Hand-over after the visit to a firm that builds garden machines for a large tool brand.

They want a robotic lawn mower that works without a boundary wire, for home owners who replant often. The volume is 20,000 a year. The brand reopens prices every year, so they ask for €320 ex works with battery, and 3% less each year after.

What it must do:
- Mow 800 m² within a ten-hour day, on slopes to 20°, partly beside walls and under trees.
- Let the owner set the cut without tools, from 35 to 55 mm at least. Stones and twigs mustn't end in a repair.
- Run 3.5 h per charge at 33 W mean, and be sealed to IP66. Both go on their data sheet.
- Go home when it rains, and reach the owner's phone beyond the house network.
- Stop at one press on its top. The blades must stand within 2 s of that press, or of a lift. IEC 60335-2-107 applies.
- Survive the last 100 mm when someone drops it onto the lawn.

What it must fit:
- Their dock's roof and carton: at most 620 mm long, 450 wide and 280 high. At most 11 kg, carried in one hand.
- Their dock's tongue, 21 mm wide and centred 111 mm above the ground. It enters from the front, has a charging face on each side, and gives 21 V at 4 A.

Service: a dealer changes the battery without opening the electronics. The owner changes blades with one tool.

Our side: we weld, bend, stamp, turn, mill and mould plastics and rubber. Regular suppliers forge, extrude, cast, sinter, cold-head, wind springs, cut foam and populate boards. Motors, cells and radio modules come from catalogues.

The designer's answer:

### What the lawn and the drop ask

At 0.3 m/s a 180 mm cut covers 0.3 × 0.18 × 3600 = 194 m²/h, or about 165 with overlap. 800 m² then takes 4.9 h and one recharge.

On 20° at the 11 kg limit the mower needs 108 N × (sin 20° + 0.1 cos 20°) = 47 N. On wheels of 103 mm radius that is 2.4 N·m at each of two.

For the drop I assume that tyres and turf give 5 mm, so 100 mm of fall means about 20 g.

### Main choices

| Question | Taken | Rejected | Why |
|---|---|---|---|
| Drive | two driven rear wheels, two casters | four driven wheels | 2.4 N·m is within one small gearmotor; two more would add grip, but also cost |
| Cut | one disc, cutting 180 mm wide | one disc, cutting 240 mm wide | 180 covers the lawn in a day; the wider disc's shield would foul the casters unless they move forward |
| Cutting height | hand dial | motor and screw | the price; the owner rarely changes it |
| Outer shell | fixed | floating, with bumper switches | the camera in it needs a steady base, and hatch and stop cap fit its openings with narrow seams |
| Body | moulded tub and lid | welded steel tray | one shot gives walls, towers and drive seats; steel would screen the modem's antennas |
| Position | satellite, stereo camera and wheel counts | satellite alone | walls and trees hide the sky |

### Wheels that push, casters that report a lift

The two gearmotors lie end to end on the axle. 0.077 N·m through 77:1 at 73% gives 4.3 N·m; I rate it at 4, with 5 peak. 3700/77 = 48 rpm gives 0.52 m/s.

Each wheel shaft runs in two 6001 bearings, 30 mm apart. About two thirds of the weight should rest on the drive wheels (an estimate), since the battery sits behind the axle. In a level drop each wheel takes 10 × 9.81 × 20 × 2/3 / 2 = 654 N, at 31.5 mm from the outer bearing's middle. That bends the 12 mm journal with 20.6 N·m, or 121 MPa. The outer bearing sees 654 × 61.5/30 = 1.34 kN, below its static rating of about 2.4 kN.

The bearing housing is die-cast aluminium, because it also leads the motor's heat out of a plastic room.

The casters trail by 18 mm and sweep a radius of 58 mm. The blade shield stays 20 mm outside that circle. Each stem drops 8 mm when the nose is lifted, and takes a magnet away from two Hall switches.

### Loose blades in a shield that follows them

Three blades swing on shoulder screws at 65 mm radius, so a stone folds them back. At 3000 rpm the tips run at 28 m/s. A 65 W motor drives the disc directly: 0.2 N·m × 314 rad/s = 63 W.

The shield rides with the disc. Its rim lies 3.4 mm outside the tips and 5 mm below the blades at every height. Slots 5 mm wide let grass in and are narrower than a small child's test finger of 5.6 mm; 8 mm would stop only an older child's and an adult's. The 17 slots at each end open 85 mm together, about as much as 11 of 8 mm; grass intake has to be tested.

### Moving the cutter through a sealed floor

The motor stands in a cup that slides in a keyed drum. The dial turns a face cam with 35 mm lead, on which the cup's pin rides. Seven detents, 5 mm apart, give 30 to 60 mm. Lifting 14 N takes 14 × 0.035 / 2π = 0.08 N·m before friction. A rubber bellows closes the gap between cup and tub.

### Stopping without trusting software

The stop cap rocks against a spring, and about 8 N in its middle should trip it; near its front edge it takes about three times that. At rest its magnet holds two Hall switches closed, so a lost magnet or a pulled lead also means stop. The cap, both casters down, or a tilt past 40° clears a wired latch. This opens the cutter's bridge and puts 1.5 Ω across its windings. I estimate standstill in 1.6 s. The wheel motors are shorted 0.3 s after the latch clears.

### One dry room under a dress

Tub and lid hold the electronics, but for the camera and the lamps. A 3.5 mm cord under 14 screws seals them, and a membrane vent evens the pressure. Shell, skirts and tail cover stand outside that room, so their seams may leak. The control well closes the lid's collar on a foam gasket.

The battery goes in from below on a cover with its own seal. In the nose slot two sprung contacts stand about 20 mm apart and 111 mm above the ground; the dock's tongue of 21 mm parts them, so that both press on it.

### Materials and processes at 20,000 a year

| Pieces | Material | Process, and what it asks |
|---|---|---|
| Shell, top insert, hatch and trim, skirts, tail cover, camera hood, bezel and case, stop cap, wheel covers | ASA, for the sun | injection moulding; even walls, draft, few slides |
| Tub, lid, battery cover, wheels | PP-GF30 | injection moulding; ribs and cored bosses |
| Motor cup, guide drum, disc, caster forks | PA6-GF30 | injection moulding |
| Rollers | PA6 | injection moulding |
| Comb, blade shield | PP, tough | injection moulding |
| Control well; charging socket; lamp lenses | PC-ABS; PC-ABS V0; PC | injection moulding |
| Dial, pointer, scale ring | ABS | injection moulding |
| Height cam, catch | acetal | injection moulding; they slide or snap |
| Tyres | TPE | moulded over the wheels |
| Bearing housings | aluminium A380 | die casting, seats bored |
| Wheel shafts; wheel hubs | stainless 303; sintered stainless | turned and milled; sintered |
| Blades | stainless 420 | blanked, hardened, ground |
| Blade screws, caster stems, axles, rain electrodes | stainless 304 | cold-headed |
| Strap, ground plane, cam bridge | galvanised DX51D | blanked flat in one stroke |
| Bearing retainers; heat spreader; contacts | stainless 430; aluminium 5052; phosphor bronze | stamped |
| Disc hub; caster spacers | aluminium 6061; 6063 | turned; sawn from tube |
| Seals; bellows, key panel | silicone; EPDM | rubber moulding |
| Well gasket, battery pad, window tape | foam | die-cut |
| Springs | stainless 304 | wound |
| Boards | FR4 | etched and reflowed |

Motors, gearboxes, bearings, lip seals, battery, camera, radio modules and all screws but the blades' are bought. Left and right drives are alike, and most screws are of two sizes.

### Leads that let things open

Camera and lamps plug into three sealed sockets on the lid before the shell is lowered. The keypad's and stop sensor's leads are about 200 mm long, so the well can lie beside its collar while they are plugged. The battery's leads reach 80 mm below the keel. The cutter's cable has a loop for its 30 mm stroke.

### Building and service

The tub takes the casters, charging socket, bellows, drum, cutter and wheel drives, then strap, boards and modules. Lid, well, dial, stop cap and hatch follow, then comb, tail cover, skirts and shell. Wheels, battery, disc and blades come last, so the parts that wear come off first. Four screws free the battery. One hex key changes the blades.

### Check against the brief

| Target | Verdict |
|---|---|
| 800 m² in ten hours | to be tested; about 7 h with one recharge |
| No boundary wire, beside walls and under trees | sensors fitted; keeping to the lawn's edge there to be tested; missed for the last 110 mm along a wall |
| 20° slope | torque met: 2.2 N·m at 10 kg, of 4 rated; grip on wet grass to be tested |
| Cut 35 to 55 mm, no tools | met: 30 to 60 mm |
| Stones and twigs | to be tested |
| 3.5 h at 33 W | to be tested down to the cut-off: ten cells of 3.5 Ah hold 5 × 3.6 V × 7 Ah = 126 Wh, which gives 3.8 h; cells of 3 Ah would give 108 Wh and only 3.3 h; the charging diode takes a little of the dock's 21 V, so the cells don't quite fill, and a transistor must replace it if the time falls short |
| IP66; IEC 60335-2-107 | to be tested, the standard only once the lift sensing is changed |
| Blades stand within 2 s | cap and nose lift to be tested; missed for a lift by the tail or by one side |
| 100 mm drop | level landing to be tested; missed for a landing on one wheel, which doubles the load and takes the outer bearing past its static rating; it must become at least a 6202 (3.75 kN against 2.7) on a 15 mm journal, with a bigger seal and housing, and gearbox screws moved outward to clear it; 20 g is a mean, and the peak may be twice that, so it must be measured first |
| Size and mass | met: 558 × 400 × 251 mm of 620 × 450 × 280, and 10 kg of 11; the open points may add 1 kg at most |
| One-hand carrying | to be tested: the loop at the tail is about 112 mm wide and 30 mm deep inside; a man's four fingers need about 90 mm, so 78 by 19 mm would be too snug; the two rear shell screws go in through the loop |
| Dock | height and width met: contacts at 111 mm, about 20 mm apart for the 21 mm tongue; contact force and docking to be tested |
| Rain | electrodes fitted; response to be tested |
| Phone | 4G modem fitted; reach to be tested |
| Battery change | missed in part: the lid stays shut, but the bay opens into the dry room, so it must be done clean and dry; the tub must wall the battery off, with a sealed socket for its leads; the main board, 2 mm away, must make room for the wall, and the leads' slack must fit in over the pack |
| Blade change | met: one hex key |
| €320, falling 3% a year | not costed, and the open points add to it, so it must be summed from quotes before release; served by two drives, hand dial, moulded body, flat stampings and like drives left and right |

Weak spots, all still open:
- A lift by the tail is noticed late. The casters drop only once the nose rests on the ground, at about 25°, and by then the axle has risen some 115 mm. A lift by one side is noticed late too, since one caster stays up. This needs solving before approval. The wheel drives must drop on springs when unloaded, and any two neighbours among wheels and casters that drop together must clear the latch, since one alone drops in every hollow; the drives' seals and false stops on rough ground have to be worked out.
- There is no mechanical brake. On a steep slope the stopped mower may creep a few centimetres a second, with its blades at rest. Whether the standard allows that must be checked before release; if it doesn't, brakes are needed, with shorter motors to make room and a new sum for the battery.
- Without bumper switches, a collision shows only as a jolt or a step in wheel current. That must be held against the standard and tried on soft obstacles; if it fails, the shell must float on switches.
- The cutter motor sits in a plastic cup and is derated from 80 °C. Its heat in long mowing on a hot day must be measured; if it loses power then, the cup must become aluminium.
- The cut ends 110 mm inside the mower's sides, which leaves a strip along walls. The brand must be asked whether owners may trim it by hand; if not, disc, casters and wheels need a new layout.

Open points, not yet in the model that follows:
- Its release waits for lift sensing, outer bearings and battery wall, for the checks on creep, collisions and cutter heat, for the brand's answer on the strip, and for the price summed from quotes.

design.py (build123d, millimetres) builds the pieces and their assembly, and ends with product, the parts list, where each made piece names the folder of its shop programs. Its other words: bodies: what moves as one, the first standing still; joins: how the copies of a body hold; joints: a tree, each at 0 in the pose drawn; stops: copies that meet at the end of a range; couples: gears, screws, belts and cables; followers: pushed along until they touch; rolls: how it runs on the floor; springs: their two ends; cables: drawn only; order: each copy with the way it comes from, and how far; show: about six seconds of the product at work; along: threaded on before the wire is fixed; slings: cloth or cord fast to two bodies; bends: pressed aside as the other moves; yearly: how many are made in a year; spec: the ratings, loads, sizes and flows of such a product; drives: what moves each axis. Part 1 of 4:

FILE: design.py
"""Wire-free robotic lawn mower. The nose points to -y, +x is its left, and the origin lies on the ground under the drive axle."""

from functools import cache
from math import atan2, comb, cos, degrees, dist, hypot, radians, sin, sqrt, tan

from build123d import *


SIDES = (1, -1)
CUT, KEEP = Mode.SUBTRACT, Mode.INTERSECT

# ---- Skin ----
SKIN, SEAM = 3.2, 0.5
AXLE_Z, HALF_WIDTH, TAIL_Y, TAIL_R = 103, 200, 150, 470
# Centre line of the deck (y, z), and its fall to the sides per mm squared, which flattens toward the tail
DECK = [(-440, 182), (-300, 213), (-250, 223.5), (-223, 229.5), (-196, 236), (-162, 242), (-128, 246.7), (-95, 249.8), (-70, 250.8), (-38, 248.3), (4, 242.3), (57, 232.8), (100, 223.5), (140, 214), (190, 200)]
DECK_CROWN, FLOOR_CROWN = [(-440, 0.00065), (4, 0.00065), (140, 0.0003), (190, 0.0003)], 0.0004
# The recess: y, centre z, edge of the plateau, start of the valley, its depth, foot of the wall, slope of the wall
RECESS = [(-440, 144.5, 76, 114, 0, 122, -6), (-385, 167.5, 76, 114, 0, 122, -6), (-345, 183, 76, 114, 0, 122, -6), (-315, 194.3, 76, 114, 0, 122, -6), (-285, 204.5, 75, 112, 1.5, 122, -5),
          (-260, 212, 74, 107, 4.5, 122, 1), (-234, 219, 72, 103, 7, 122, 10), (-202, 226, 70, 99, 10.5, 121, 27), (-167, 231.5, 69, 97, 13, 119, 46), (-133, 235, 68, 95, 14, 116, 62),
          (-100, 236.6, 68, 94, 14.5, 112.5, 73), (-70, 237, 68, 93, 14.5, 109, 79), (-40, 235.5, 68, 93, 14.5, 108, 80), (20, 230, 68, 93, 14.5, 108, 80)]
RECESS_Y, RECESS_LEAN = -75, 7
# Ribs of the flank from the nose to the tail: the crease over the band (x, y, z), the shoulder (x, y, z), and the belly between them
FLANK = [(0, -407.8, 97, 0, -406.8, 158, 0), (38, -407.3, 97, 36, -406, 158, 0), (66, -405.8, 97, 61, -404, 158, 0), (82, -403.5, 97, 74, -401.5, 158, 0), (94, -398, 97, 84, -396.5, 160, 0),
         (108, -388.5, 97, 99, -385, 163, 0), (140, -361.5, 97, 127, -354, 173, 0.5), (158, -342, 97, 145, -330, 180, 1), (165, -329.5, 97, 152.5, -318.5, 183, 1), (169.5, -315, 97, 156, -306, 187, 1.5),
         (172, -292, 97, 156.5, -285, 194, 2), (172.5, -268, 102, 155.5, -262, 202, 2.5), (171.5, -243, 128, 153.5, -238, 209, 2), (169, -207, 157, 150.5, -205, 218, 1.2), (165, -165, 174, 145.5, -165, 228, 1),
         (160, -120, 183, 139.5, -120, 235, 1), (151, -60, 188, 130, -60, 238, 1), (139, 0, 188, 119, 0, 234, 1), (124, 60, 185, 107.5, 60, 227, 1), (106, 120, 180, 95.5, 120, 215, 0.5), (92, 175, 175, 85, 175, 204, 0)]
BAND_Z, BAND_DRAFT = 71, 0.7
# Lower edge of the shell (y, z)
SWEEP = [(175, 202.5), (141, 207), (89, 213), (36, 216.5), (-17, 216), (-59, 211.5), (-101, 202), (-133, 191), (-165, 176), (-197, 156), (-223, 133), (-240, 113), (-254, 93), (-264, 80), (-275, 73), (-290, BAND_Z)]
# The notch in the nose: under the brow, at its bottom, over the band (x, y, z each)
NOTCH = [(0, -406.8, 156.5, 0, -393.5, 136, 0, -407.8, 96), (36, -406, 156.5, 40, -393, 136, 38, -407.3, 96), (61, -404, 156.5, 66, -391.8, 136.5, 66, -405.8, 96), (74, -401.5, 156.5, 77, -390, 137, 82, -403.5, 96),
         (84, -396.5, 158, 85, -386.5, 138, 94, -398, 96), (99, -385, 161.5, 101, -374.5, 141, 108, -388.5, 96), (127, -356, 169, 125, -349, 146, 140, -361.5, 96), (140, -340, 173, 137, -334, 149, 153, -346, 96)]
CHEEK = [(99, -385, 163), (101, -374.5, 141), (141, -360.5, 96)]
INSERT = [(64, -346, 14), (120, -290, 22), (120, -215, 300), (114.5, -135, 300), (107.3, -79, 2)]
HATCH_W, HATCH_FRONT, HATCH_REAR = 64.5, -234.5, -4.5
# Fender: each section from the tail forward has its angle, the lip's radius, the corner (x, radius), the end (x, radius) and how far the blend reaches
LIP_X, LIP_W = 198, 9
FENDER = [(1.5, 126, 128, 128, 114, 130, 12), (14, 125.8, 123, 127.5, 108, 137, 18), (28, 125.4, 117, 125, 97, 157, 27), (41, 125.2, 115, 121, 88, 177, 32), (55, 125.2, 119, 114.5, 99, 153, 27),
          (72, 125.4, 129, 109.5, 111, 126, 16), (92, 125.5, 139, 108, 121, 116, 12), (112, 125.2, 147, 111, 132, 128, 16), (132, 124.8, 156, 119, 145, 156, 28), (150, 124.4, 164, 125, 155, 197, 38),
          (166, 124, 168.5, 128, 163, 262, 42), (180, 124, 170, 129, 165, 322, 42), (196, 125, 171, 130.5, 165, 326, 42), (214, 128, 171, 133, 164.5, 326, 42)]
SKIRT_Z, SKIRT_FRONT, SKIRT_TILT = 42, -308, 30
SKIRT_FOOT = [(-172, SKIRT_Z), (-148, 49), (-118, 74)]
TRIM, TRIM_WALL, TRIM_DRAFT, TRIM_TILT = [(4, -227.5, 3.5), (38, RECESS_Y, 13), (80, RECESS_Y, 0), (80, 20, 0)], 2, 8, 4
TRIM_BLEND = 1.2
HATCH_RIM, HATCH_LIP, HATCH_VEE, HATCH_CLIPS = (58.5, 4), (56, 8), (3, 2), (-135, -110)  # under the hatch: the side rims' x and depth, the rear lip's, the vee rib's width and depth, and the y of its cleats
FINGER = [(15, HATCH_REAR - SEAM, 0), (8, -18, 9)]
STOP = [(54, 35, 6), (42, 83, 6)]
RAIN_Y, RAIN_Z, RAIN_PITCH, RAIN_SIZE = 10.5, 238, 9, (8.6, 4.4)
LAMP_X, LAMP_Z, LAMP_D = 98, 231, 14
SLOT = [(43, 99, 3), (29.5, 122, 3)]
COMB, COMB_TOP = [(50, -393, 400), (98, -389, 30), (162, -331, 45), (165, SKIRT_FRONT - SEAM, 0)], 74
COMB_TEETH, COMB_PITCH, COMB_GAP_Z = 9, 18.5, 67
# Tail cover, in level sections: z, y in the middle, half width, y at the corner
TAIL_COVER = [(108, 130.5, 112, 128.5), (150, 134.5, 102, 131.5), (204, 145.5, 87, 137)]
# On the tub: the handle's half width, rear face, lower and upper edge; y and z of the seam on each side
HANDLE, HANDLE_T, SIDE_PANEL = (62, 131, 66, 86), 6.4, (-115, -62, 69, 111)
# Camera hood: its outline at three heights, its roof and its front edge (y, z)
HOOD = [(156, [(72, -406, 3), (85, -362, 7), (64, -355, 12)]), (178, [(62, -406, 3), (76, -368, 7), (60, -360, 12)]), (198, [(53, -406, 3), (61, -373, 7), (52, -366, 12)])]
HOOD_ROOF, HOOD_EDGE, HOOD_WALL = [(-410, 181), (-381, 193.5), (-352, 178)], [(-393.5, 156), (-400.5, 190)], 2.2
HOOD_FACET, HOOD_BLEND, HOOD_BEAD = [(58, -386, 193.3), (54, -363, 187.4), (79, -362, 175)], 2.5, 1.2
HOOD_VENTS, HOOD_VENT_PITCH, HOOD_GRILLE, HOOD_OVAL = 19, 5.2, (51, 179.8, 185), (-387.5, -378.5, 169.5, 186.5)  # the grille's recess: half width and z; the oval seam in each end: y and z
BEZEL_Y, WINDOW, LENS_Z, CAMERA_SCREWS = -394, (56, 166, 184), 175, (20, -26)
LENSES, PINHOLE = [(40, 13), (-15, 7), (-40, 13)], (-50, 2)  # x and diameter: stereo, colour, stereo
WINDOW_R, WINDOW_PLAY, TAPE_T = 1.5, 0.3, 0.5  # the glass floats on foam tape, clear of its pocket's walls
CASE, CASE_WALL, CASE_BACK, CASE_PORT = (52, 9.4), 1.6, -375.4, (8, 172.5)  # the camera's sealed case: half width and height; its grommet's hole and height

# ---- Screws for plastics: thread, pilot hole, clearance hole, boss ----
BIG, SMALL = (3.9, 3.1, 4.4, 8), (2.9, 2.3, 3.3, 6)
M4_HOLE, M4_INSERT = 4.5, (5, 8)  # the brass insert's hole and length
SEAL_SEAT = (4, 1.15)  # round a screw, for an O-ring of 1.5 cord: how much wider than the thread, and how deep

# ---- Fixings of the skin ----
SHELL_POSTS = [(140, -280, 180), (130, -120, 214), (50, 119, 200)]
INSERT_EARS = [(117.4, -165, 2, 204), (120, -255, 0, 191), (42, -346, -90, 166)]  # x, y, outward angle, seat
EAR_REACH = 8.5
SKIRT_POSTS = [(138, -178, 158), (122, -78, 199), (77, 112, 200.5)]
SKIRT_TOE, TAIL_FOOT, TAB = (152, -296, BAND_Z - SEAM), (11, 106, 120), 3
COMB_POST = (2 * COMB_PITCH, -346, COMB_TOP)
HOOD_SEAT = (63, -376, 167)
TRIM_SEATS = [(0, -191, 227), (40, -40, 234), (-40, -40, 234)]

# ---- Chassis ----
WALL, DRAFT = 3.6, 1
TUB = [(72, -360, 20), (118, -332, 22), (118, -278, 20), (104, -256, 20), (104, 46, 25), (72, 96, 15)]
KEEL_Z, BELLY_Z, STEP_Y, RIM_Z, LID_Z = 55, 102, -52, 142, 157
CORD, GROOVE_W, GROOVE_DEPTH, RIM_W = 3.5, 4.4, 2.7, 6.6
LID_LUGS = [(40, -370, -90), (128, -308, 0), (114, -228, 0), (114, -150, 0), (114, -48, 0), (107.5, 59, 33), (26, 106, 90)]  # x, y, outward angle
GUSSET_REACH, GUSSET_PITCH = 50, 9
COLLAR, COLLAR_R, COLLAR_Z, COLLAR_LAND, GASKET_T = (55, -208, 62), 12, 202, 7, 3
LID_PORTS, LID_PORT_D, PORT_D, VENT, VENT_D = [(26, -345), (72, -36), (-72, -36)], 12, 16, (-80, 50), 12
CABLE_D, SENSOR_LEAD_D, CHARGE_WIRE_D, CHARGE_WIRE_X = 4, 3, 2.2, 1.6
CABLE_RIB_Y, CABLE_Z, CABLE_X = -220, 129, (66, 75)  # slots in a rib hold the leads from the nose
LOOP_Z = (160, 176, 188)  # the service loops lie in three layers in the collar
RING_RIBS, WALL_RIBS, LID_RIBS = [(0, 94), (60, 93), (90, 81), (120, 93)], (-157, -126, -94, -42, 40), (-262, -226, -166, -128, -92, -10, 34)
BATTERY, BATTERY_Y, BATTERY_Z, BATTERY_PLUGS, STRAP_X, STRAP_T, PAD_T = (108, 46, 72), 61, KEEL_Z + 6, (40, -16.5), 66, 2, 3.5
BATTERY_TOP, STRAP, PAD = BATTERY_Z + BATTERY[2], (2 * STRAP_X + 18, 22), (BATTERY[0] - 12, 20, PAD_T + 1.5)
BAY_PLAY, BAY_CORD, BAY_GLAND, BAY_SCREWS = 0.3, 2.5, 2, [(63.5, 43), (63.5, 79)]
BAY_COVER = [(71, 32, 6), (71, 83, 5), (63, 91, 4)]
SPREADER, SPREADER_Y, SPREADER_Z = (132, 96, 3), -290, 114
VISION, VISION_X, MODEM, MODEM_X, MODULE_FOOT = (68, 80, 16), 12, (24, 60, 7), -40, 3
VISION_PLUG_Y, VISION_PLUG_Z = 20, 11
ANTENNA, ANTENNA_X, ANTENNA_Y, ANTENNA_Z, ANTENNA_HOLES = (14, 72, 0.8), 90, -188.5, 135, 31.5  # the modem's two, in free air, 90 from the satellite antenna
GNSS_Y, GNSS_Z, GNSS_HOLES, GROUND_PLANE, GROUND_WINDOW = -300, 144, 24, (120, 74, 1.2), (32, 36)
SOCKET_Y, SOCKET_Z, SOCKET_EAR, SOCKET_WALL = -369.5, 111, 53, 2.2
CONTACT_X, CONTACT_T, CONTACT_W, CONTACT_HEEL, CONTACT_FOOT, CONTACT_REACH, CONTACT_TIP, CONTACT_BEND = 10, 0.5, 8, 4.5, 9, 16, (6, 30), 1

# ---- Boards: size, place and holes ----
PCB = 1.6
MAIN, MAIN_Y, MAIN_Z, MAIN_HOLES = (164, 112), -20, 133, [(75, -49), (-75, -49), (75, 50), (-75, 50), (0, -14)]
KEYPAD, KEYPAD_Y, KEYPAD_Z, KEYPAD_HOLES = (78, 78), -66, 195, [(33, 33), (-33, 33), (33, -33), (-33, -33)]
HALL, HALL_HOLE, LIFT_Z, STOP_BOARD_Y, STOP_BOARD_Z = (60, 16), 25, 140, 0, 200
MAIN_WINDOW = (0, -MAIN_Y, 22, 12)  # the wheel motors' leads come up through it
# Sockets (x, y from the board's middle), and their sizes with the plug in: width, depth, length
PLUGS = {"battery": (-12, 48), "pack": (16, 48), "stop": (40, 40), "left": (36, -MAIN_Y), "right": (-36, -MAIN_Y), "cutter": (1.5, -40), "keypad": (28, -22), "lamp left": (36, -11), "lamp right": (-12, -5),
         "charger": (-62, -44), "lift right": (-46, -46), "lift left": (46, -46), "vision": (62, -46)}
KEYPAD_PLUGS, HALL_PLUG = {"main": (18, -22), "rain": (-18, 12)}, (13, 2)
POWER_PLUG, MOTOR_PLUG, CUTTER_PLUG, SIGNAL_PLUG, KEYPAD_PLUG = (7.9, 8.5, 16.5), (15.7, 7.4, 17), (18.7, 7.4, 17), (12.4, 5.8, 9.8), (22.4, 5.8, 9.8)

# ---- Drive wheels; their z is the distance from the mower's middle ----
WHEEL_R, TREAD_R, RIM_R, TYRE_IN, TYRE_OUT, LUGS = AXLE_Z, 94, 89.5, 147, 192, 16
TYRE_MID = (TYRE_IN + TYRE_OUT) / 2
COVER_R, COVER_FLAT_R, COVER_WALL, CELLS, CELL_DEPTH, CELL_FALL = 84.7, 58, 2.2, 5, 4, 0.125
CELL_RIM, CELL_FLOOR = [(25, 14.5), (48.5, 31.5), (78, 24.5)], [(31, 11.5), (49.5, 25.5), (69, 21.5)]
WEB_Z, BARB = 186, 0.7
# The drive: pad on the tub, face of the gearbox, bearings, hub
PAD_X, GEAR_X, GEAR_L, MOTOR_L, MOTOR_D, RATIO = 114, 102, 44, 48, 42, 77
SPIGOT_D, PAD_HOLES, GEAR_PCD, TIE_PCD, HOUSING_FLOOR = 54, (24, 31), 41, 36, 4
SEAT_D, SEAT_STOCK, HOUSING_END, CIRCLIP_X = 27.98, 0.5, 147.5, 103.75  # N7 for the 6001 bearings
BEARING_X, SEAL_X, HUB_X, HUB_L, HUB_AF, SHAFT_END = (104, 134), 142, 152, 16, 30, 186
SHAFT_START, JOURNAL_D, COLLAR_D, DRIVE_D, DRIVE_AF, PLUG_D, PLUG_AF = 90, 12, 16, 14, 11, 11.8, 8.9
HUB_BORE, CIRCLIP_GROOVE, RELIEF = (DRIVE_D + 0.15, DRIVE_AF + 0.15), (11.5, 1.1), (7.8, 3)  # DIN 471 groove; relief of the M10 thread

CASTER_X, CASTER_Y, TRAIL, ROLLER_R, ROLLER_W = 92, -306, 18, 40, 28
CROWN_Z, STEM_D, STEM_COLLAR_Z, STEM_TOP, DROP = 84, 7.85, 96, 131, 8
CASTER_BEARING_Z, FORK_GAP, LEG_T, ROLLER_AXLE_D, FORK_HOLE = (98, 112), 29, 3.6, 6, 6.2
TOWER_BORE, CRUSH_D, CRUSH_RIBS = 22.4, 21.9, 8  # the 608 bearings sit on ribs
RETAINER, RETAINER_BORE, RETAINER_X = (43, 26, 1.5), 19, 16.5
OUTER_SPACER, INNER_SPACER, SPACER_L = (21, 1), (10, 0.9), CASTER_BEARING_Z[1] - CASTER_BEARING_Z[0] - 7  # tube: outside, wall
STEM_GROOVE, AXLE_GROOVE = (7, 0.95), (5, 0.75)  # diameter and width, for DIN 6799 clips

# ---- Cutter, as set to 60 mm ----
CUT_Y, CUT_Z, STROKE, MARKS = -157, 60, 30, 7
DIAL_SWING = 360 * (MARKS - 1) / MARKS
BLADES, PIVOT_R, BLADE, BLADE_TIP, BEVEL, SHOULDER = 3, 65, (35, 18, 0.6), 24.5, 20, (6, 1.2)  # the corners of the blades sweep 180
BLADE_HOLE, BLADE_THREAD, BLADE_RELIEF, BLADE_SOCKET = SHOULDER[0] + 0.5, M4_INSERT[1], (3, 1.2), (2.5, 1.8)
DISC_R, DISC_Z, DISC_HUB_Z, DISC_PCD, DISC_HUB, DISC_SPIGOT = 76, CUT_Z + SHOULDER[1], 69, 26, (36, 10, 14), 2.8
CUP_Z, CUP_TOP, CUP_R, CUP_WALL, KEY_W, KEY_R = 86, 195, 37, 2.6, 4, 41
CUTTER_D, CUTTER_L, CUTTER_PCD, CUTTER_PAD_Z, SHIELD_R, SHIELD_PCD = 50, 58, 38, CUP_Z - 1.2, 96.5, 60
SHIELD_Z, SHIELD_SLOTS, SHIELD_SLOT, SHIELD_PITCH = CUT_Z - 5, 17, (5, 9), 6  # the rim; slots at each end, their width and height, and their pitch in degrees
RING_Z, RING_R, DRUM_Z, DRUM_TOP, DRUM_PCD, FOLDS = 120, (56, 72), 121.2, 186, 132, 5
BEAD_D, BEAD_R, BEAD_SEAT = 3, (35.1, 58.5), (4, 1)  # the bellows' end beads, their radii at the cup and at the drum, and their seats' width and depth
FOLLOWER_Z, FOLLOWER_D, CAM_Z, CAM_R, CAM_SHAFT_D = 188, 4, 150, 27.5, 16
BRIDGE, BRIDGE_Z, BRIDGE_T, BRIDGE_R, BRIDGE_ANGLE, BRIDGE_BORE = [(-56, -5, 4), (0, -12.5, 20), (56, -5, 4), (56, 5, 4), (0, 12.5, 20), (-56, 5, 4)], 196, 2, 50, 45, CAM_SHAFT_D + 0.6

# ---- Control well ----
WELL_Z, WELL_WALL, WELL_W, WELL_FRONT, WELL_REAR, SHELF_REAR = 204, 2.5, 63, -232, -7, 92
WELL_FLOOR = WELL_Z + WELL_WALL
WELL_EARS = [(70, -188), (70, -60), (68, 20), (30, 70)]
APRON_T, APRON_DEPTH, APRON_PLAY, APRON_END = 1.8, 20, 1, -170  # under the floor, round the front of the lid's collar
DIAL_R, DIAL_Z, SCALE_R, DETENT_R, BALL_D = 29, 210.5, (31, 55.5), 23.5, 5
GRIP, GRIP_WALL = [(0, -26, 1), (6.5, -19, 2), (9, 20, 2), (0, 27, 1)], 1.5
GRIP_KEYS, GRIP_HOOK = (-17.5, 18.5), (6.5, 13, DIAL_Z + 8.5)
PANEL, DISPLAY, DISPLAY_Y, KEY_Y, KEY, KEY_PITCH = (37, -99, -31), (42, 25), -71.5, -44, 13, 18.3
HINGE_Y, HINGE_Z, ARM_X, ARM_R, ARM_T, ARM_ANGLE, HATCH_OPEN, HATCH_SWEEP = -258, 199, (39, 49), 33, 11, -65, 95, 31.5
ARM_WALL, ARM_THROAT, ARM_RIBS, ARM_ROOT_Y = 3, 7, (-90, -55, -20, 15), -212.5
ARM_FLUTES = (-58, -5)  # two flutes run between these angles, on the part of the arc that faces the mould's core
HEEL_R, HEEL_ANGLE, HEEL_D, HEEL_X = 35, 193, 9, (50.2, 53.6)
LEDGE = [(24, -28, 8), (34, -20, 8), (WELL_W - 1.5, -20), (WELL_W - 1.5, WELL_REAR - 1.5)]
CATCH_X, CATCH_Y, CATCH_Z, TONGUE_Y, REST = 17.5, -21, 212, -15, (54, -16, 226)
STOP_PIVOT, STOP_SWING, STOP_FOOT, STOP_SPRING_Y, STOP_LUG_X, STOP_YOKE = (26, 228), 8, 220, 58, 34, (12.2, 229)  # the yoke's arms: x and top
STOP_MAGNET, ELECTRODE_L = (4, 3), 44
HINGE_PIN, STOP_PIN, FOLLOWER_PIN = (4, 18, 3.2), (3, 10, 4.4), (FOLLOWER_D, 20, 6)  # diameter, length and knurl
STOP_TOP = [(35, 239.5), (83, 235.5)]
DETENT_Z, BALL_Z, STOP_MAGNET_Z, SWITCH_H, CHARGE_PORT_Z = 194, 209.1, WELL_FLOOR + 0.1, 5, 117
DETENT_SPRING, STOP_SPRING = (4.8, 0.6, 13.35), (10, 0.9)  # outside, wire, fitted length


# ---- Shapes that many pieces share ----
def rod(d, z0, z1, x=0, y=0, draft=0.0):
    """A round post from z0, where it is d across, to z1; it narrows by the draft."""
    far = d / 2 - abs(z1 - z0) * tan(radians(draft))
    seat = Plane((x, y, z0), (1, 0, 0), (0, 0, 1 if z1 > z0 else -1))
    return Solid.make_cone(d / 2, far, abs(z1 - z0), seat) if draft else Solid.make_cylinder(d / 2, abs(z1 - z0), seat)


def turned(profile, angle=360):
    """A profile of (radius, z) corners, turned about z."""
    return Solid.revolve(Face(Wire.make_polygon([(r, 0, z) for r, z in profile])), angle, Axis.Z)


def brick(x0, x1, y0, y1, z0, z1):
    return Solid.make_box(abs(x1 - x0), abs(y1 - y0), abs(z1 - z0), Plane((min(x0, x1), min(y0, y1), min(z0, z1))))


def rect(x0, x1, y0, y1, r=0):
    (x0, x1), (y0, y1) = sorted((x0, x1)), sorted((y0, y1))
    return [(x0, y0, r), (x1, y0, r), (x1, y1, r), (x0, y1, r)]


def both(half):
    """The corners of a left half, from the nose to the tail, and their mirror images."""
    return [*half, *((-x, *rest) for x, *rest in reversed(half) if x)]


def outline(corners, grow=0.0, z=0.0):
    """A closed wire round (x, y, radius) corners, counter-clockwise, grown outward."""
    points, arcs = [Vector(c[0], c[1], z) for c in corners], []
    for k, here in enumerate(points):
        a, b = (here - points[k - 1]).normalized(), (points[(k + 1) % len(points)] - here).normalized()
        turn = atan2(a.cross(b).Z, a.dot(b))
        out = Vector(a.Y + b.Y, -a.X - b.X).normalized()
        tip = here + out * (grow / cos(turn / 2))
        r = corners[k][2] if len(corners[k]) > 2 else 0
        r = r and max(r + (grow if turn > 0 else -grow), 0.3)
        leg = r * tan(abs(turn) / 2)
        arcs.append((tip - a * leg, tip + (b - a).normalized() * (r / cos(turn / 2) - r), tip + b * leg))
    edges = []
    for k, (start, middle, end) in enumerate(arcs):
        if (end - start).length > 1e-6:
            edges.append(Edge.make_three_point_arc(start, middle, end))
        edges.append(Edge.make_line(end, arcs[(k + 1) % len(arcs)][0]))
    return Wire(edges)


def block(corners, z0, z1, draft=0.0, grow=0.0):
    """A prism on the corners from z0 to z1; it narrows by the draft."""
    if not draft:
        return Solid.extrude(Face(outline(corners, grow, z0)), (0, 0, z1 - z0))
    return Solid.make_loft([outline(corners, grow, z0), outline(corners, grow - abs(z1 - z0) * tan(radians(draft)), z1)], ruled=True)


def bar(x0, x1, y0, y1, z0, z1, draft=0.6, r=0):
    return block(rect(x0, x1, y0, y1, r), z0, z1, draft)


def across(corners, x0, x1, draft=0.0, grow=0.0):
    """A prism on (y, z) corners from x0 to x1."""
    return Plane.YZ * block(corners, x0, x1, draft, grow)


def lengthwise(corners, y0, y1, draft=0.0, grow=0.0):
    """A prism on (x, z) corners from y0 to y1."""
    return Plane.XZ * block(corners, -y0, -y1, draft, grow)


def polar(r, angle):
    return r * cos(radians(angle)), r * sin(radians(angle))


def around(shape, count, start=0):
    return [Rot(0, 0, start + k * 360 / count) * shape for k in range(count)]


def pair(shape):
    return [shape, shape.mirror(Plane.YZ)]


def mirrored(points):
    return [(s * x, *rest) for x, *rest in points for s in SIDES]


def along(table, t):
    """The columns of a table at t, on smooth curves through its rows."""
    k = max([0] + [i for i in range(len(table) - 1) if table[i][0] <= t])
    rate = lambda i: [(b - a) / (table[i + 1][0] - table[i][0]) for a, b in zip(table[i], table[i + 1])]
    slope = lambda i: [2 * p * q / (p + q) if p * q > 0 else 0 for p, q in zip(rate(max(i - 1, 0)), rate(min(i, len(table) - 2)))]
    h = table[k + 1][0] - table[k][0]
    u = (t - table[k][0]) / h
    return [(1 + 2 * u) * (1 - u) ** 2 * a + u * (1 - u) ** 2 * h * p + u * u * (3 - 2 * u) * b + u * u * (u - 1) * h * q for a, b, p, q in zip(table[k], table[k + 1], slope(k), slope(k + 1))][1:]


def spline(points, steps=None):
    return Edge.make_spline([Vector(p) for p in points], parameters=steps or list(range(len(points))))


def lines(*points):
    return [Edge.make_line(a, b) for a, b in zip(points, points[1:])]


def paced(points):
    """Parameters for a spline through unevenly spaced points."""
    steps = [0.0]
    for a, b in zip(points, points[1:]):
        steps.append(steps[-1] + dist(a, b))
    return steps


def inset(points, by):
    """An open line that runs counter-clockwise in plan, moved inward; by has a distance for each point."""
    moved = []
    for k, (here, d) in enumerate(zip(points, by)):
        a, b = (Vector(q[0] - p[0], q[1] - p[1]) for p, q in (points[max(k - 1, 0):][:2], points[min(k, len(points) - 2):][:2]))
        way = (a.normalized() * b.length + b.normalized() * a.length).normalized()
        moved.append(Vector(here) + Vector(-way.Y, way.X) * d)
    return moved


def whole(rows, first):
    """Three columns of a half table as a line of points from the right side to the left."""
    half = [row[first:first + 3] for row in rows]
    return [(-x, y, z) for x, y, z in half[:0:-1]] + half


def flats(d, af, z0, z1):
    """A round with two flats."""
    return rod(d, z0, z1).intersect(brick(-af / 2, af / 2, -d, d, z0 - 1, z1 + 1)).solid()


def hexagon(af, r=0):
    return [(*polar(af / sqrt(3), 60 * k), r) for k in range(6)]


def ring(outer, inner, z0, z1):
    return turned([(inner / 2, z0), (outer / 2, z0), (outer / 2, z1), (inner / 2, z1)])


def pin_x(d, x0, x1, y, z, draft=0.0):
    return Plane.YZ * rod(d, x0, x1, y, z, draft)


def pin_y(d, y0, y1, x, z, draft=0.0):
    return Plane.XZ * rod(d, -y0, -y1, x, z, draft)


def boss(x, y, seat, root, screw):
    return rod(screw[3], seat, root, x, y, -0.6)


def pilot(x, y, z0, z1, screw):
    return rod(screw[1] + 0.1, z0, z1, x, y, 0.6)


def clearance(x, y, z0, z1, screw):
    return rod(screw[2], z0, z1, x, y)


def post(x, y, seat, root, screw, wall=WALL):
    """A tall boss on a wall whose far face lies at root: the cone, and its two hollows, the blind pilot hole and the coring from behind."""
    way, depth, taper = (1 if root > seat else -1), screw[0] * 3.2, 2.5
    end = seat + way * (depth + 2.2)
    hollow = rod(screw[3] + 2 * (depth + 2.2) * tan(radians(taper)) - 4.4, end, root + way, x, y, -taper)
    return rod(screw[3], seat, root - way * wall / 2, x, y, -taper), [pilot(x, y, seat, seat + way * depth, screw), hollow]


def slotted_tab(x, y, z, reach, way=0, height=TAB):
    """A flat tab from z up, with an open slot round the screw at x, y; it runs reach along the direction way."""
    plate = block([(-6, -7, 2), (reach, -9), (reach, 9), (-6, 7, 2)], z, z + height)
    slot = block([(-8, -2.4), (2.2, -2.2, 2), (2.2, 2.2, 2), (-8, 2.4)], z - 1, z + height + 1)
    return Pos(x, y) * Rot(0, 0, way) * plate.cut(slot)


def ear(x0, y0, x, y, r, z0, z1):
    """A flat lug from x0, y0 out to an eye of radius r at x, y."""
    length = hypot(x - x0, y - y0)
    shape = block([(0, -r - 1.5), (length + r, -r, r - 0.5), (length + r, r, r - 0.5), (0, r + 1.5)], z0, z1)
    return Pos(x0, y0) * Rot(0, 0, degrees(atan2(y - y0, x - x0))) * shape


# ---- The skin's surfaces; wall moves each inward ----
def deck_z(x, y):
    return along(DECK, y)[0] - along(DECK_CROWN, y)[0] * x * x


def floor_z(x, y):
    top, edge, start, depth, foot, slope = along(RECESS, y)
    x = abs(x)
    u = min(max((min(x, foot) - edge) / (start - edge), 0), 1)
    return top - FLOOR_CROWN * min(x, foot) ** 2 - depth * u * u * (3 - 2 * u) + max(x - foot, 0) * tan(radians(slope))


def sunk(height, x, y, wall):
    """The point of a surface at x, y, moved a wall's thickness down within its cross-section."""
    sx, sy = (height(x + 0.1, y) - height(x - 0.1, y)) / 0.2, (height(x, y + 0.1) - height(x, y - 0.1)) / 0.2
    step = wall * sqrt(1 + sx * sx + sy * sy) / (1 + sx * sx)
    return Vector(x + sx * step, y, height(x, y) - step)


@cache
def under_deck(wall=0.0):
    sections = []
    for y in range(-430, 171, 25):
        top = [sunk(deck_z, x, y, wall) for x in range(-200, 201, 100)]
        sections.append(Wire([spline(top), *lines(top[-1], (200, y, 20), (-200, y, 20), top[0])]))
    return Solid.make_loft(sections)


@cache
def over_floor(wall=0.0):
    """All that lies over the plateau, the valleys and their twisted outer walls."""
    sections = []
    for y in range(-430, 11, 20):
        _, edge, start, _, foot, slope = along(RECESS, y)
        xs = [0, edge * 0.4, edge * 0.7, edge * 0.9, *(edge + (start - edge) * k / 6 for k in range(7)), (start + foot) / 2]
        half = [sunk(floor_z, x, y, wall) for x in xs]
        near, up = sunk(floor_z, foot - 1, y, wall), sunk(floor_z, foot + 1, y, wall)
        flat, steep = Vector(1, 0, -2 * FLOOR_CROWN * foot).normalized(), Vector(cos(radians(slope)), 0, sin(radians(slope)))
        bend = flat.cross(steep).Y
        half.append(near + flat * ((up - near).cross(steep).Y / bend if abs(bend) > 0.1 else 1))
        rim = half[-1] + steep * 66
        flip = lambda p: Vector(-p.X, p.Y, p.Z)
        floor = [flip(p) for p in half[:0:-1]] + half
        pace = [0, 25, 44, 57, 63, 68, 73, 78, 83, 88, 93, 102, 111]
        sections.append(Wire([spline(floor, [-p for p in pace[:0:-1]] + pace), *lines(floor[-1], rim, (rim.X, y, 320), (-rim.X, y, 320), flip(rim), floor[0])]))
    return Solid.make_loft(sections)


@cache
def recess(wall=0.0):
    rear = Plane((0, RECESS_Y + wall, deck_z(HATCH_W, RECESS_Y)), (1, 0, 0), (0, cos(radians(RECESS_LEAN)), -sin(radians(RECESS_LEAN))))
    return over_floor(wall).split(rear, Keep.BOTTOM)


@cache
def flanks(wall=0.0):
    """The band and the bellied wall over it, all round, carried on above the deck."""
    crease, shoulder = whole(FLANK, 0), whole(FLANK, 3)
    bellies, pace = [row[6] for row in FLANK[:0:-1] + FLANK], paced(crease)
    lean = [wall * dist(k, s) / (s[2] - k[2]) for k, s in zip(crease, shoulder)]
    foot = [Vector(p.X, p.Y, 50) for p in inset(crease, [wall - (k[2] - 50) * tan(radians(BAND_DRAFT)) for k in crease])]
    ribs = list(zip(inset(crease, [wall] * len(crease)), inset(shoulder, lean)))
    rings = [[k for k, _ in ribs]]
    for f in (0.35, 0.7, 1):
        shares = [f * (283 + 0.2 * k.Y - k.Z) / (s.Z - k.Z) for k, s in ribs]
        ring = [k + (s - k) * u for (k, s), u in zip(ribs, shares)]
        rings.append(inset([tuple(p) for p in ring], [-4 * b * u * (1 - u) / max(u, 1) for b, u in zip(bellies, shares)]))
    rings[-1] = [Vector(p.X, p.Y, 283 + 0.2 * p.Y) for p in rings[-1]]
    foot, *upper = [Wire([spline(ring, pace), Edge.make_line(ring[-1], ring[0])]) for ring in (foot, *rings)]
    faces = [Face(foot), *Shell.make_loft([foot, upper[0]], ruled=True).faces(), *Shell.make_loft(upper).faces(), Face(upper[-1])]
    return Solid(Shell(faces)).fix()


@cache
def notch(wall=0.0):
    """What the two facets and the cheeks take off the nose."""
    brow, root, chin = (inset(whole(NOTCH, k), [wall * f] * (2 * len(NOTCH) - 1)) for k, f in ((0, 1.18), (3, 1.1), (6, 1.06)))
    reach = lambda ends, z: [a + (b - a) * ((z - a.Z) / (b.Z - a.Z)) for a, b in zip(root, ends)]
    pace = paced(whole(NOTCH, 3))
    rings = [Wire([spline(r, pace), *lines(r[-1], (190, -470, r[-1].Z), (-190, -470, r[0].Z), r[0])]) for r in (reach(chin, 80), root, reach(brow, 180))]
    cutter = Solid.make_loft(rings, ruled=True)
    a, b, c = map(Vector, CHEEK)
    out = (b - a).cross(c - a).normalized()
    for s in SIDES:
        way = Vector(s * out.X, out.Y, out.Z)
        cutter = cutter.split(Plane(Vector(s * a.X, a.Y, a.Z) - way * wall, z_dir=way), Keep.TOP)
    return cutter


@cache
def hull(wall=0.0):
    with BuildPart() as body:
        add(flanks(wall))
        add(under_deck(wall), mode=KEEP)
        add(rod(2 * (TAIL_R + 5.4 - wall), 0, 300, y=TAIL_Y - TAIL_R, draft=1.5), mode=KEEP)
        add([recess(wall), notch(wall)], mode=CUT)
    return body.part.solid()


@cache
def under_sweep():
    edge = Edge.make_spline([(-250, y, z) for y, z in SWEEP], [(0, -1, 0.13), (0, -1, 0)])
    return Solid.extrude(Face(Wire([edge, *lines(edge @ 1, (-250, -450, BAND_Z), (-250, -450, 0), (-250, SWEEP[0][0], 0), edge @ 0)])), (500, 0, 0))


def fender_curve(lip, corner_x, corner_r, end_x, end_r, blend):
    """Points (x, radius) of the skirt's face from the lip over the fender and the blend to the side, and their directions."""
    start, corner, end = Vector(LIP_X - 1.2, lip), Vector(corner_x, corner_r), Vector(end_x, end_r)
    side = end - corner
    share = min(blend / side.length, 0.6)
    poles = [start, start + (corner - start) * 0.55, corner, corner + side * (share * 0.5), corner + side * share, end]
    bezier = lambda ps, t: sum((p * (comb(len(ps) - 1, i) * t ** i * (1 - t) ** (len(ps) - 1 - i)) for i, p in enumerate(ps)), Vector())
    ts = [k / 14 for k in range(15)]
    return [bezier(poles, t) for t in ts], [bezier([b - a for a, b in zip(poles, poles[1:])], t).normalized() for t in ts]


def fender_section(place, outer, ways):
    lip = outer[0].Y
    inner = [p + Vector(-w.Y, w.X) * SKIN for p, w in zip(outer, ways)]
    inner[0] += ways[0] * ((LIP_X - SKIN - inner[0].X) / ways[0].X)
    rim = [inner[0], Vector(LIP_X - SKIN, lip - LIP_W), Vector(LIP_X, lip - LIP_W), Vector(LIP_X, lip - 1.2), outer[0]]
    return Wire([spline([place(p) for p in outer]), Edge.make_line(place(outer[-1]), place(inner[-1])), spline([place(p) for p in inner[::-1]]), *lines(*map(place, rim))])


@cache
def fender(section=fender_section):
    """Sections fan round the axle; past 180 degrees they lie level and step down the fender's front leg."""
    sections = []
    for k in range(37):
        angle = FENDER[0][0] + (FENDER[-1][0] - FENDER[0][0]) * k / 36
        origin, way = Vector(0, 0, AXLE_Z - radians(max(angle - 180, 0)) * FENDER[-1][1]), Vector(0, *polar(1, min(angle, 180)))
        sections.append(section(lambda p: Vector(p.X, 0, 0) + origin + way * p.Y, *fender_curve(*along(FENDER, angle))))
    return Solid.make_loft(sections)


def skirt_pull():
    return Vector(cos(radians(SKIRT_TILT)), 0, sin(radians(SKIRT_TILT)))


def skirt_seam(y):
    """The skirt's upper edge, under the shell's."""
    z = along(SWEEP[::-1], max(y, SWEEP[-1][0]))[0]
    ribs = [(row[1], row[0], row[2], row[3], row[5]) for row in FLANK[10:]]
    crease_x, crease_z, top_x, top_z = along(ribs, max(y, ribs[0][0]))
    return Vector(min(crease_x + (top_x - crease_x) * max(z - crease_z, 0) / (top_z - crease_z), 166), y, z - SEAM - 0.2)


@cache
def skirt_outline(front=SKIRT_FRONT):
    """The skirt's edge as seen along the pull of its mould."""
    flat = lambda p: Vector(p) - skirt_pull() * (Vector(p).dot(skirt_pull()) + 100)
    top = Edge.make_spline([flat(skirt_seam(y)) for y, _ in SWEEP], [(0, -1, 0), (0, -1, 0)])
    rest = [skirt_seam(front), (165, front, -50), (165, SWEEP[0][0], -50)]
    return Solid.extrude(Face(Wire([top, *lines(top @ 1, *map(flat, rest), top @ 0)])), skirt_pull() * 500)


@cache
def skirt_skin():
    (y0, z0), middle, (y1, z1) = SKIRT_FOOT
    foot = Edge.make_spline([(50, y0, z0), (50, *middle), (50, y1, z1)], [(0, 1, 0), (0, 0.6, 0.8)])
    under = Face(Wire([foot, *lines(foot @ 1, (50, -90, z1), (50, -90, 0), (50, -400, 0), (50, -400, z0), foot @ 0)]))
    return fender().intersect(skirt_outline()).solid().cut(Solid.extrude(under, (200, 0, 0)))


# ---- Shell and covers ----
def ear_screws():
    return mirrored([(x + polar(EAR_REACH, way)[0], y + polar(EAR_REACH, way)[1], z) for x, y, way, z in INSERT_EARS])


def top_z(x, y):
    return min(deck_z(x, y), floor_z(x, y)) if y < RECESS_Y else deck_z(x, y)


def lamp_plane(side):
    """On the rear wall of the recess, looking forward."""
    lean = radians(RECESS_LEAN)
    y = RECESS_Y - (deck_z(HATCH_W, RECESS_Y) - LAMP_Z) * tan(lean)
    return Plane((side * LAMP_X, y, LAMP_Z), (1, 0, 0), (0, -cos(lean), sin(lean)))


def lamp_hole(side):
    """It opens toward the front, so that a level pin can core it."""
    return lamp_plane(side) * rod(LAMP_D - 0.2, -SKIN - 1, 3, draft=-RECESS_LEAN - 1)


def make_shell():
    fixings = [(*p, BIG) for p in mirrored(SHELL_POSTS)] + [(*p, SMALL) for p in ear_screws()]
    seats = mirrored([HOOD_SEAT])
    bosses = [boss(x, y, z, 260, screw) for x, y, z, screw in fixings]
    room = hull(SKIN).cut(*bosses, *[rod(11.5, z - SKIN, 200, x, y, -1) for x, y, z in seats])
    with BuildPart() as shell:
        add(hull())
        add(room, mode=CUT)
        add(under_sweep().cut(*[rod(20, 190, 220, x, y) for x, y, _ in mirrored(SHELL_POSTS[-1:])]), mode=CUT)
        # Openings for the insert, the hatch, the rain sensor, the stop cap and the camera
        add(block(both([*INSERT[:-1], (*INSERT[-1][:2], 1), (HATCH_W, INSERT[-1][1], 0), (HATCH_W, HATCH_REAR, 3.5)]), 160, 270), mode=CUT)
        add([block(both(STOP), 220, 260, grow=SEAM + 0.3), bar(-RAIN_SIZE[0], RAIN_SIZE[0], RAIN_Y - RAIN_SIZE[1], RAIN_Y + RAIN_SIZE[1], 232, 246, -2, 2), bar(-53, 53, -391, -364, 152, 180, 0, 3)], mode=CUT)
        add([lengthwise(both(SLOT), -385, -415, -1), *[lamp_hole(s) for s in SIDES]], mode=CUT)
        add([pilot(x, y, z, min(top_z(x + dx, y + dy) for dx in (-3, 3) for dy in (-2, 2)) - SKIN, screw) for x, y, z, screw in fixings], mode=CUT)
        add([hole for x, y, z in seats for hole in (rod(7, z, 190, x, y, -1), clearance(x, y, z - 5, z + 1, SMALL))], mode=CUT)
    return shell.part


def insert_ears(shape):
    return [side for x, y, way, z in INSERT_EARS for side in pair(Pos(x, y, z) * Rot(0, 0, way) * shape)]


def make_insert():
    """Six hangers, flush with its edge, carry feet that reach under bosses of the shell."""
    with BuildPart() as insert:
        add([over_floor(SKIN), *insert_ears(bar(-3, 5, -6.2, 6.2, -1, 30, -1))])
        add(block(both(INSERT), 160, 250, 0.6, -0.1), mode=KEEP)
        add(insert_ears(block([(-2.9, -5.9), (EAR_REACH + 5, -5.9, 4), (EAR_REACH + 5, 5.9, 4), (-2.9, 5.9)], -SKIN, 0)))
        add(over_floor(), mode=CUT)
        add(bar(-HATCH_W, HATCH_W, HATCH_FRONT, 0, 205, 260, 0, 3.5), mode=CUT)
        add([clearance(x, y, z - 5, z + 1, SMALL) for x, y, z in ear_screws()], mode=CUT)
    return insert.part


def arm_side():
    return Plane((ARM_X[0] + 0.1, 0, 230), z_dir=(1, 0, 0.012))


def arm_throat(z=0):
    """The centre of the round between the arm's leg and its arc."""
    return Vector(sqrt(ARM_R * (ARM_R - 2 * ARM_THROAT)), ARM_THROAT, z)


def arm_outline(depth, start, end, z):
    """The goose neck about its hinge, some depth inside its face: a leg from start along x, an elbow, and an arc up to the angle end."""
    inner, outer, knee, centre = ARM_R + depth, ARM_R + ARM_T - depth, 14, arm_throat(z)
    thin = 4.5 + (ARM_T - 4.5) * start / knee
    at = lambda r, angle: (*polar(r, angle), z)
    root, middle, throat = (centre + Vector(polar(ARM_THROAT + depth, angle)) for angle in (-90, -40, degrees(atan2(centre.Y, centre.X))))
    elbow = (ARM_R, depth - ARM_T, z)
    return Wire([*lines(elbow, (knee, depth - ARM_T, z), (start, depth - thin, z), (start, -depth, z), root), Edge.make_three_point_arc(root, middle, throat),
                 Edge.make_three_point_arc(throat, at(inner, end / 2), at(inner, end)), *lines(at(inner, end), at(outer, end)), Edge.make_three_point_arc(at(outer, end), at(outer, end / 2), at(outer, 0)),
                 Edge.make_three_point_arc(at(outer, 0), Vector(ARM_R, 0, z) + Vector(polar(ARM_T - depth, -45)), elbow)])


def heel(opened=0):
    """The middle (y, z) of the peg that stops the open hatch on a rib of the lid."""
    y, z = polar(HEEL_R, HEEL_ANGLE + opened)
    return HINGE_Y + y, HINGE_Z + z


def hatch_heel():
    """A web ahead of the arm's leg, with a flange along its outer edge and a hollow peg at its tip."""
    (x0, x1), (y, z), (du, dv) = ARM_X, heel(), polar(ARM_R - 1, ARM_ANGLE - 17)
    reach, way = hypot(HINGE_Y + du - y, HINGE_Z + dv - z), degrees(atan2(HINGE_Z + dv - z, HINGE_Y + du - y))
    flange = Pos(0, y, z) * Rot(way, 0, 0) * across(rect(0, reach, -ARM_WALL / 2, ARM_WALL / 2), x0, x1 - 0.5, 0.7)
    web = across([(y, z + 3), (y, z), (HINGE_Y + du, HINGE_Z + dv), (HINGE_Y - 3.5, HINGE_Z - 2), (HINGE_Y - 3.5, HINGE_Z + 2)], x0, x0 + ARM_WALL, 0.7)
    return web.fuse(flange, pin_x(HEEL_D, x0, HEEL_X[1] + 1, y, z, 0.7)).cut(pin_x(HEEL_D - 5, x0 + ARM_WALL + 0.5, HEEL_X[1] + 2, y, z, -0.7))


def hatch_arm():
    """A channel that opens outward, ribbed at the elbow, with an eye on the hinge; its web runs on under the hatch as a gusset."""
    x0, x1 = ARM_X
    channel = lambda start, end, *levels: Solid.make_loft([arm_outline(depth, start, end - ARM_ANGLE, x) for depth, x in levels], ruled=True)
    ribs = [Pos(arm_throat()) * Rot(0, 0, way) * bar(ARM_THROAT, ARM_R, -1, 1, x0, x1 + 2) for way in ARM_RIBS]
    neck = channel(1, 45, (0, x0), (0.13, x1)).cut(*channel(8, 46, (ARM_WALL, x0 + ARM_WALL), (ARM_WALL - 0.12, x1 + 1)).cut(*ribs).solids())
    face, (start, end) = ARM_R + ARM_T, ARM_FLUTES
    flutes = [Rot(0, 0, ARM_ANGLE) * turned([(face + 1, x - 1.5), (face + 1, x + 1.5), (face - 1.1, x + 0.6), (face - 1.1, x - 0.6)], end - ARM_ANGLE) for x in (x0 + 3, x1 - 3)]
    flutes = [flute.split(Plane((*polar(face, start), 0), z_dir=(1, -0.05, 0))) for flute in flutes]
    arm = Pos(0, HINGE_Y, HINGE_Z) * (Plane.YZ * (Rot(0, 0, ARM_ANGLE) * neck.fuse(rod(10, x0, x1, draft=0.8))).cut(*flutes))
    gusset = across([(-217, 208), (-158, 230), (-158, 238), (-226, 238)], x0, x1).intersect(bar(x0 - 1, x0 + ARM_WALL, -230, -150, 240, 200)).solid()
    return arm.fuse(gusset, hatch_heel()).split(arm_side())

def hatch_ribs():
    """A rim down each side, a lip along the rear, and a vee with two cleats that follows the trim."""
    (rim, rim_depth), (lip, lip_depth), (vee, vee_depth), lip_z = HATCH_RIM, HATCH_LIP, HATCH_VEE, floor_z(0, TONGUE_Y) - SKIN - HATCH_LIP[1] - 1
    (x0, y0, _), (x1, y1, _), top = TRIM[0], TRIM[1], 240
    side = lambda y: x0 + (x1 - x0) * (y - y0) / (y1 - y0) + 2
    path = both([(side(y0), y0, 4), (side(y1), y1, 10), (rim, y1), (rim, y1 + 20)])
    ribs = block(path, top, 205, 0.6, vee).cut(block(path, top, 205, -0.6, -1), brick(-70, 70, y1 + 2, 0, 200, top), *pair(brick(rim, 70, -240, 0, 200, top))).intersect(over_floor(SKIN + vee_depth)).solids()
    edges = [bar(rim - 1.2, rim + 1.2, ARM_ROOT_Y + 8, REST[1] - 2, top, 205), block([(side(y) - dx, y) for dx, ys in ((0, HATCH_CLIPS), (2.4, HATCH_CLIPS[::-1])) for y in ys], top, 205, 0.6)]
    rear = lengthwise([(10, lip_z), (lip - 6, lip_z, 7), (lip + 2, top - 11), (lip + 2, top), (10, top)], TONGUE_Y - 1, TONGUE_Y + 4).intersect(bar(0, 70, TONGUE_Y + 0.3, TONGUE_Y + 2.4, top, 215)).solid()
    return [*ribs, *pair(rear), *[rib for edge in edges for rib in pair(edge.intersect(over_floor(SKIN + rim_depth)).solid())]]


def make_hatch():
    w, front = HATCH_W - SEAM, HATCH_FRONT + 2 * SEAM
    under = lambda y: floor_z(w, y) - SKIN - 0.2
    x, y, z = REST
    with BuildPart() as hatch:
        add([over_floor(SKIN), *pair(across([(front - 2, under(front - 2)), (ARM_ROOT_Y, under(ARM_ROOT_Y)), (ARM_ROOT_Y + 0.5, 235), (front - 2, 235)], ARM_X[0] - 1, w + 1))])
        add(bar(-w, w, front, HATCH_REAR - 2 * SEAM, 200, 250, 0, 3), mode=KEEP)
        add(pin_x(2 * HATCH_SWEEP, -70, 70, HINGE_Y, HINGE_Z), mode=CUT)
        add([*pair(hatch_arm()), *hatch_ribs()])
        add([rod(11, z - SKIN, 250, x, y, -1) for x, y, z in TRIM_SEATS])
        add([bar(s * x - 1.2, s * x + 1.2, y - 4, y + 4, z, 240, -0.6) for s in SIDES])
        # The tongue and its barb, with the window that the barb is moulded through
        add(across([(TONGUE_Y, 219), (TONGUE_Y + 2, 219), (TONGUE_Y + 2.3, 240), (TONGUE_Y - 0.2, 240), (TONGUE_Y, 222.4), (TONGUE_Y - 0.9, 221.5), (TONGUE_Y - 0.9, 221)], -12, 12)
            .intersect(bar(-11, 11, -30, 0, 218, 241, -1)).solid())
        add(over_floor(), mode=CUT)
        add(across([(TONGUE_Y - 3, 225), (TONGUE_Y - 0.02, 222.5), (TONGUE_Y + 0.2, 240), (TONGUE_Y - 3, 240)], -12.5, 12.5), mode=CUT)
        add([hole for x, y, z in TRIM_SEATS for hole in (rod(6.8, z, 250, x, y, -1), clearance(x, y, z - 5, z + 1, SMALL))], mode=CUT)
        add([pin_x(HINGE_PIN[0] + 0.25, s * (ARM_X[0] - 1), s * (ARM_X[1] + 1), HINGE_Y, HINGE_Z) for s in SIDES], mode=CUT)
    return hatch.part


def trim_body(wall):
    top = deck_z(0, RECESS_Y)
    tongue = block(both([(x, y - RECESS_Y, r) for x, y, r in TRIM]), 4, -40, -TRIM_DRAFT, -wall - 4 * tan(radians(TRIM_DRAFT)))
    plate = block(both([(HATCH_W - SEAM, -260, 0), (HATCH_W - SEAM, HATCH_REAR - SEAM, 3.5), *FINGER]), 228, 255, 0.7, -wall).fuse(bar(-60, 60, -259, -100, 205, 233, 0))
    return (Pos(0, RECESS_Y, top) * Rot(TRIM_TILT, 0, 0) * tongue).intersect(plate).solid().intersect(under_deck(wall)).solid()


def make_hatch_trim():
    lifted, body = Pos(0, 0, 0.1) * over_floor(), trim_body(0)
    top = next(face for face in body.faces() if face.normal_at().Z > 0.8)
    tongue = [edge for edge in top.edges() if edge.center().Y < RECESS_Y + 1 and abs(edge.center().X) < HATCH_W - 1]
    with BuildPart() as trim:
        add(body.fillet(TRIM_BLEND, tongue).intersect(lifted).solid())
        add(trim_body(TRIM_WALL), mode=CUT)
        add([boss(x, y, z, deck_z(x, y) - TRIM_WALL / 2, SMALL) for x, y, z in TRIM_SEATS])
        add([pilot(x, y, z, deck_z(x, y) - TRIM_WALL, SMALL) for x, y, z in TRIM_SEATS], mode=CUT)
    return trim.part


def skirt_tabs():
    x, y, z = SKIRT_TOE
    return [*SKIRT_POSTS, (x, y, z - TAB - 3)]


def skirt_tab(x, y, z):
    """A ramp runs inward from the skirt's upper edge, a little flatter than the pull of the mould, and ends in a level, slotted pad."""
    edge, way = skirt_seam(y), skirt_pull().rotate(Axis.Y, 2)
    ramp = Plane(edge, way, way.cross(skirt_seam(y + 4) - skirt_seam(y - 4))).offset(0.08)
    pad, column = (slotted_tab(x, y, z, edge.X + 14 - x, height=height) for height in (TAB, 40))
    tab = pad.fuse(column.split(ramp, Keep.BOTTOM)).split(ramp.offset(-TAB))
    return min(tab.cut(Pos(skirt_pull() * SKIN / 2) * fender()).solids(), key=lambda s: s.center().X)


@cache
def make_left_skirt():
    with BuildPart() as skirt:
        add(skirt_skin())
        add([skirt_tab(*spot) for spot in skirt_tabs()])
    return skirt.part


def make_right_skirt():
    with BuildPart() as skirt:
        add(make_left_skirt())
        mirror(about=Plane.YZ, mode=Mode.REPLACE)
    return skirt.part


def make_comb():
    ends, (px, py, _), (tx, ty, tz) = COMB[-1][1], COMB_POST, SKIRT_TOE
    plan = both([*COMB[:-1], (COMB[-1][0] + 2, ends + 20, 0)])
    gap = (COMB_TEETH + 1) * COMB_PITCH / 2
    with BuildPart() as comb:
        add(block(plan, COMB_TOP, SKIRT_Z, 1.5, 0.6))
        add([block(plan, COMB_TOP - TAB, SKIRT_Z - 1, -0.5, -3.3), block(plan, COMB_TOP - TAB - 1, COMB_TOP + 1, 0, -9)], mode=CUT)
        add([bar(-200, 200, ends, 0, COMB_TOP + 1, SKIRT_Z - 1, -0.6), lengthwise([(-gap - 1.5, SKIRT_Z - 1), (gap + 1.5, SKIRT_Z - 1), (gap - 1, COMB_GAP_Z, 3), (1 - gap, COMB_GAP_Z, 3)], -370, -400)], mode=CUT)
        for k in range(COMB_TEETH):
            x = (k - (COMB_TEETH - 1) / 2) * COMB_PITCH
            y = COMB[0][1] + 3 * (x / gap) ** 2
            add(Solid.make_loft([outline(rect(x - 1.5, x + 1.5, y + 0.5, y + 9, 1.2), z=SKIRT_Z + 2), outline(rect(x - 2.1, x + 2.1, y - 4, y + 12, 1.5), z=COMB_TOP - 1)], ruled=True))
        add(bar(-gap + 4, gap - 4, COMB[0][1] - 4.5, COMB[0][1] + 17, COMB_TOP, COMB_TOP - TAB, 0, 3))
        add([ear(s * px, -380, s * px, py, 8, COMB_TOP - TAB, COMB_TOP) for s in SIDES] + [ear(s * (tx + 2), ends - 14, s * tx, ty, 6, COMB_TOP - TAB, COMB_TOP) for s in SIDES])
        # A rib carries a knock on the teeth back to a sleeve round each screw
        add([brace for s in SIDES for brace in (bar(s * px - 1.3, s * px + 1.3, -386, py - 5, COMB_TOP - 1, COMB_TOP - 14), rod(14.4, COMB_TOP - 1, COMB_TOP - 14, s * px, py, 0.6))])
        add([rod(9.2, COMB_TOP - TAB, COMB_TOP - 15, s * px, py, -0.6) for s in SIDES], mode=CUT)
        add([rod(BIG[3] + 0.4, COMB_TOP - 1, COMB_TOP + 5, s * tx, ty, 0.6) for s in SIDES] + [rod(BIG[3], COMB_TOP - 1, tz - 3, s * tx, ty, 0.6) for s in SIDES])
        add([hole for s in SIDES for hole in (clearance(s * px, py, 60, 90, BIG), pilot(s * tx, ty, tz - 3, COMB_TOP + 6, BIG))], mode=CUT)
    return comb.part


def tail_panel(outer, inner):
    """The curved sheet between two depths under the tail cover's face."""
    sections = []
    for z, middle, w, corner in TAIL_COVER:
        arcs = [Edge.make_three_point_arc((s * w, corner - d, z), (0, middle - d, z), (-s * w, corner - d, z)) for s, d in ((1, outer), (-1, inner))]
        sections.append(Wire([arcs[0], Edge.make_line(arcs[0] @ 1, arcs[1] @ 0), arcs[1], Edge.make_line(arcs[1] @ 1, arcs[0] @ 0)]))
    return Solid.make_loft(sections)


def foot_screws():
    return mirrored([TAIL_FOOT])


def make_tail_cover():
    x, y, z = SKIRT_POSTS[-1]
    with BuildPart() as cover:
        add([slotted_tab(s * x, y, z - TAB - 1, 28, 90, TAB + 2) for s in SIDES])
        add(lengthwise(rect(-100, 100, z - TAB - 0.26, z + 0.24), y + 30, y - 8, 0.55), mode=KEEP)
        add([pin_y(11, y, y + 30, x, z, -0.7) for x, y, z in foot_screws()])
        add(tail_panel(SKIN / 2, 12 * SKIN), mode=KEEP)
        add(tail_panel(0, SKIN))
        add([hole for x, y, z in foot_screws() for hole in (pin_y(6.8, y + TAB, y + 30, x, z, -0.7), pin_y(SMALL[2], y - 1, y + TAB + 1, x, z))], mode=CUT)
    return cover.part


@cache
def hood_body(wall=0.0):
    (y0, z0), (y1, z1), (y2, z2) = HOOD_ROOF
    arc = Edge.make_three_point_arc((-100, y0, z0 - 1.3 * wall), (-100, y1, z1 - wall), (-100, y2, z2 - 1.25 * wall))
    roof = Solid.extrude(Face(Wire([arc, *lines(arc @ 1, (-100, y2, 150), (-100, y0, 150), arc @ 0)])), (200, 0, 0))
    body = Solid.make_loft([outline(both(corners), -1.15 * wall, z) for z, corners in HOOD]).intersect(roof).solid()
    a, b, c = map(Vector, HOOD_FACET)
    up = (c - a).cross(b - a).normalized()
    for s in SIDES:
        body = body.split(Plane((s * a.X, a.Y, a.Z), z_dir=(s * up.X, up.Y, up.Z)).offset(-wall), Keep.BOTTOM)
    if not 0 <= wall < 1:
        return body
    tops = [face for face in body.faces() if face.normal_at().Z > 0.8]
    return body.fillet(HOOD_BLEND - wall, {edge for face in tops for edge in face.edges() if edge.center().Y > HOOD[0][1][0][1] + 1})


def hood_oval(grow=0.0, draft=0.0):
    return across(rect(*HOOD_OVAL, 4.4), 55, 90, draft, grow)


def make_hood():
    (y0, z0), (y1, z1) = HOOD_EDGE
    (x, y, z), (w, low, high) = HOOD_SEAT, HOOD_GRILLE
    vents = [(k - (HOOD_VENTS - 1) / 2) * HOOD_VENT_PITCH for k in range(HOOD_VENTS)]
    with BuildPart() as hood:
        add([hood_body(), hood_body(-HOOD_BEAD).cut(Pos(0, 0, HOOD_BEAD) * over_floor())])
        add(Pos(0, 0, 0.15) * over_floor(), mode=KEEP)
        add(hood_body(HOOD_WALL), mode=CUT)
        add(across([(-420, z0), (y0, z0), (y1, z1), (y1, 200), (-420, 200)], -100, 100), mode=CUT)
        add(pair(hood_oval(0.3, -0.6).cut(hood_oval(-0.5, 0.6), hood_body(0.6))), mode=CUT)
        add([boss(s * x, y, z, 200, SMALL).intersect(hood_body(HOOD_WALL / 2)).solid() for s in SIDES])
        add([pilot(s * x, y, z, z + 17, SMALL) for s in SIDES], mode=CUT)
        add(lengthwise(rect(-w, w, low, high, 1), -367, -358, -1).cut(hood_body(1)), mode=CUT)
        add([lengthwise(rect(v - 1.3, v + 1.3, low + 0.5, high - 0.5), -367, -355, -1) for v in vents], mode=CUT)
    return hood.part


def case_plan():
    w, h = CASE
    return rect(-w, w, LENS_Z - h, LENS_Z + h, 3)
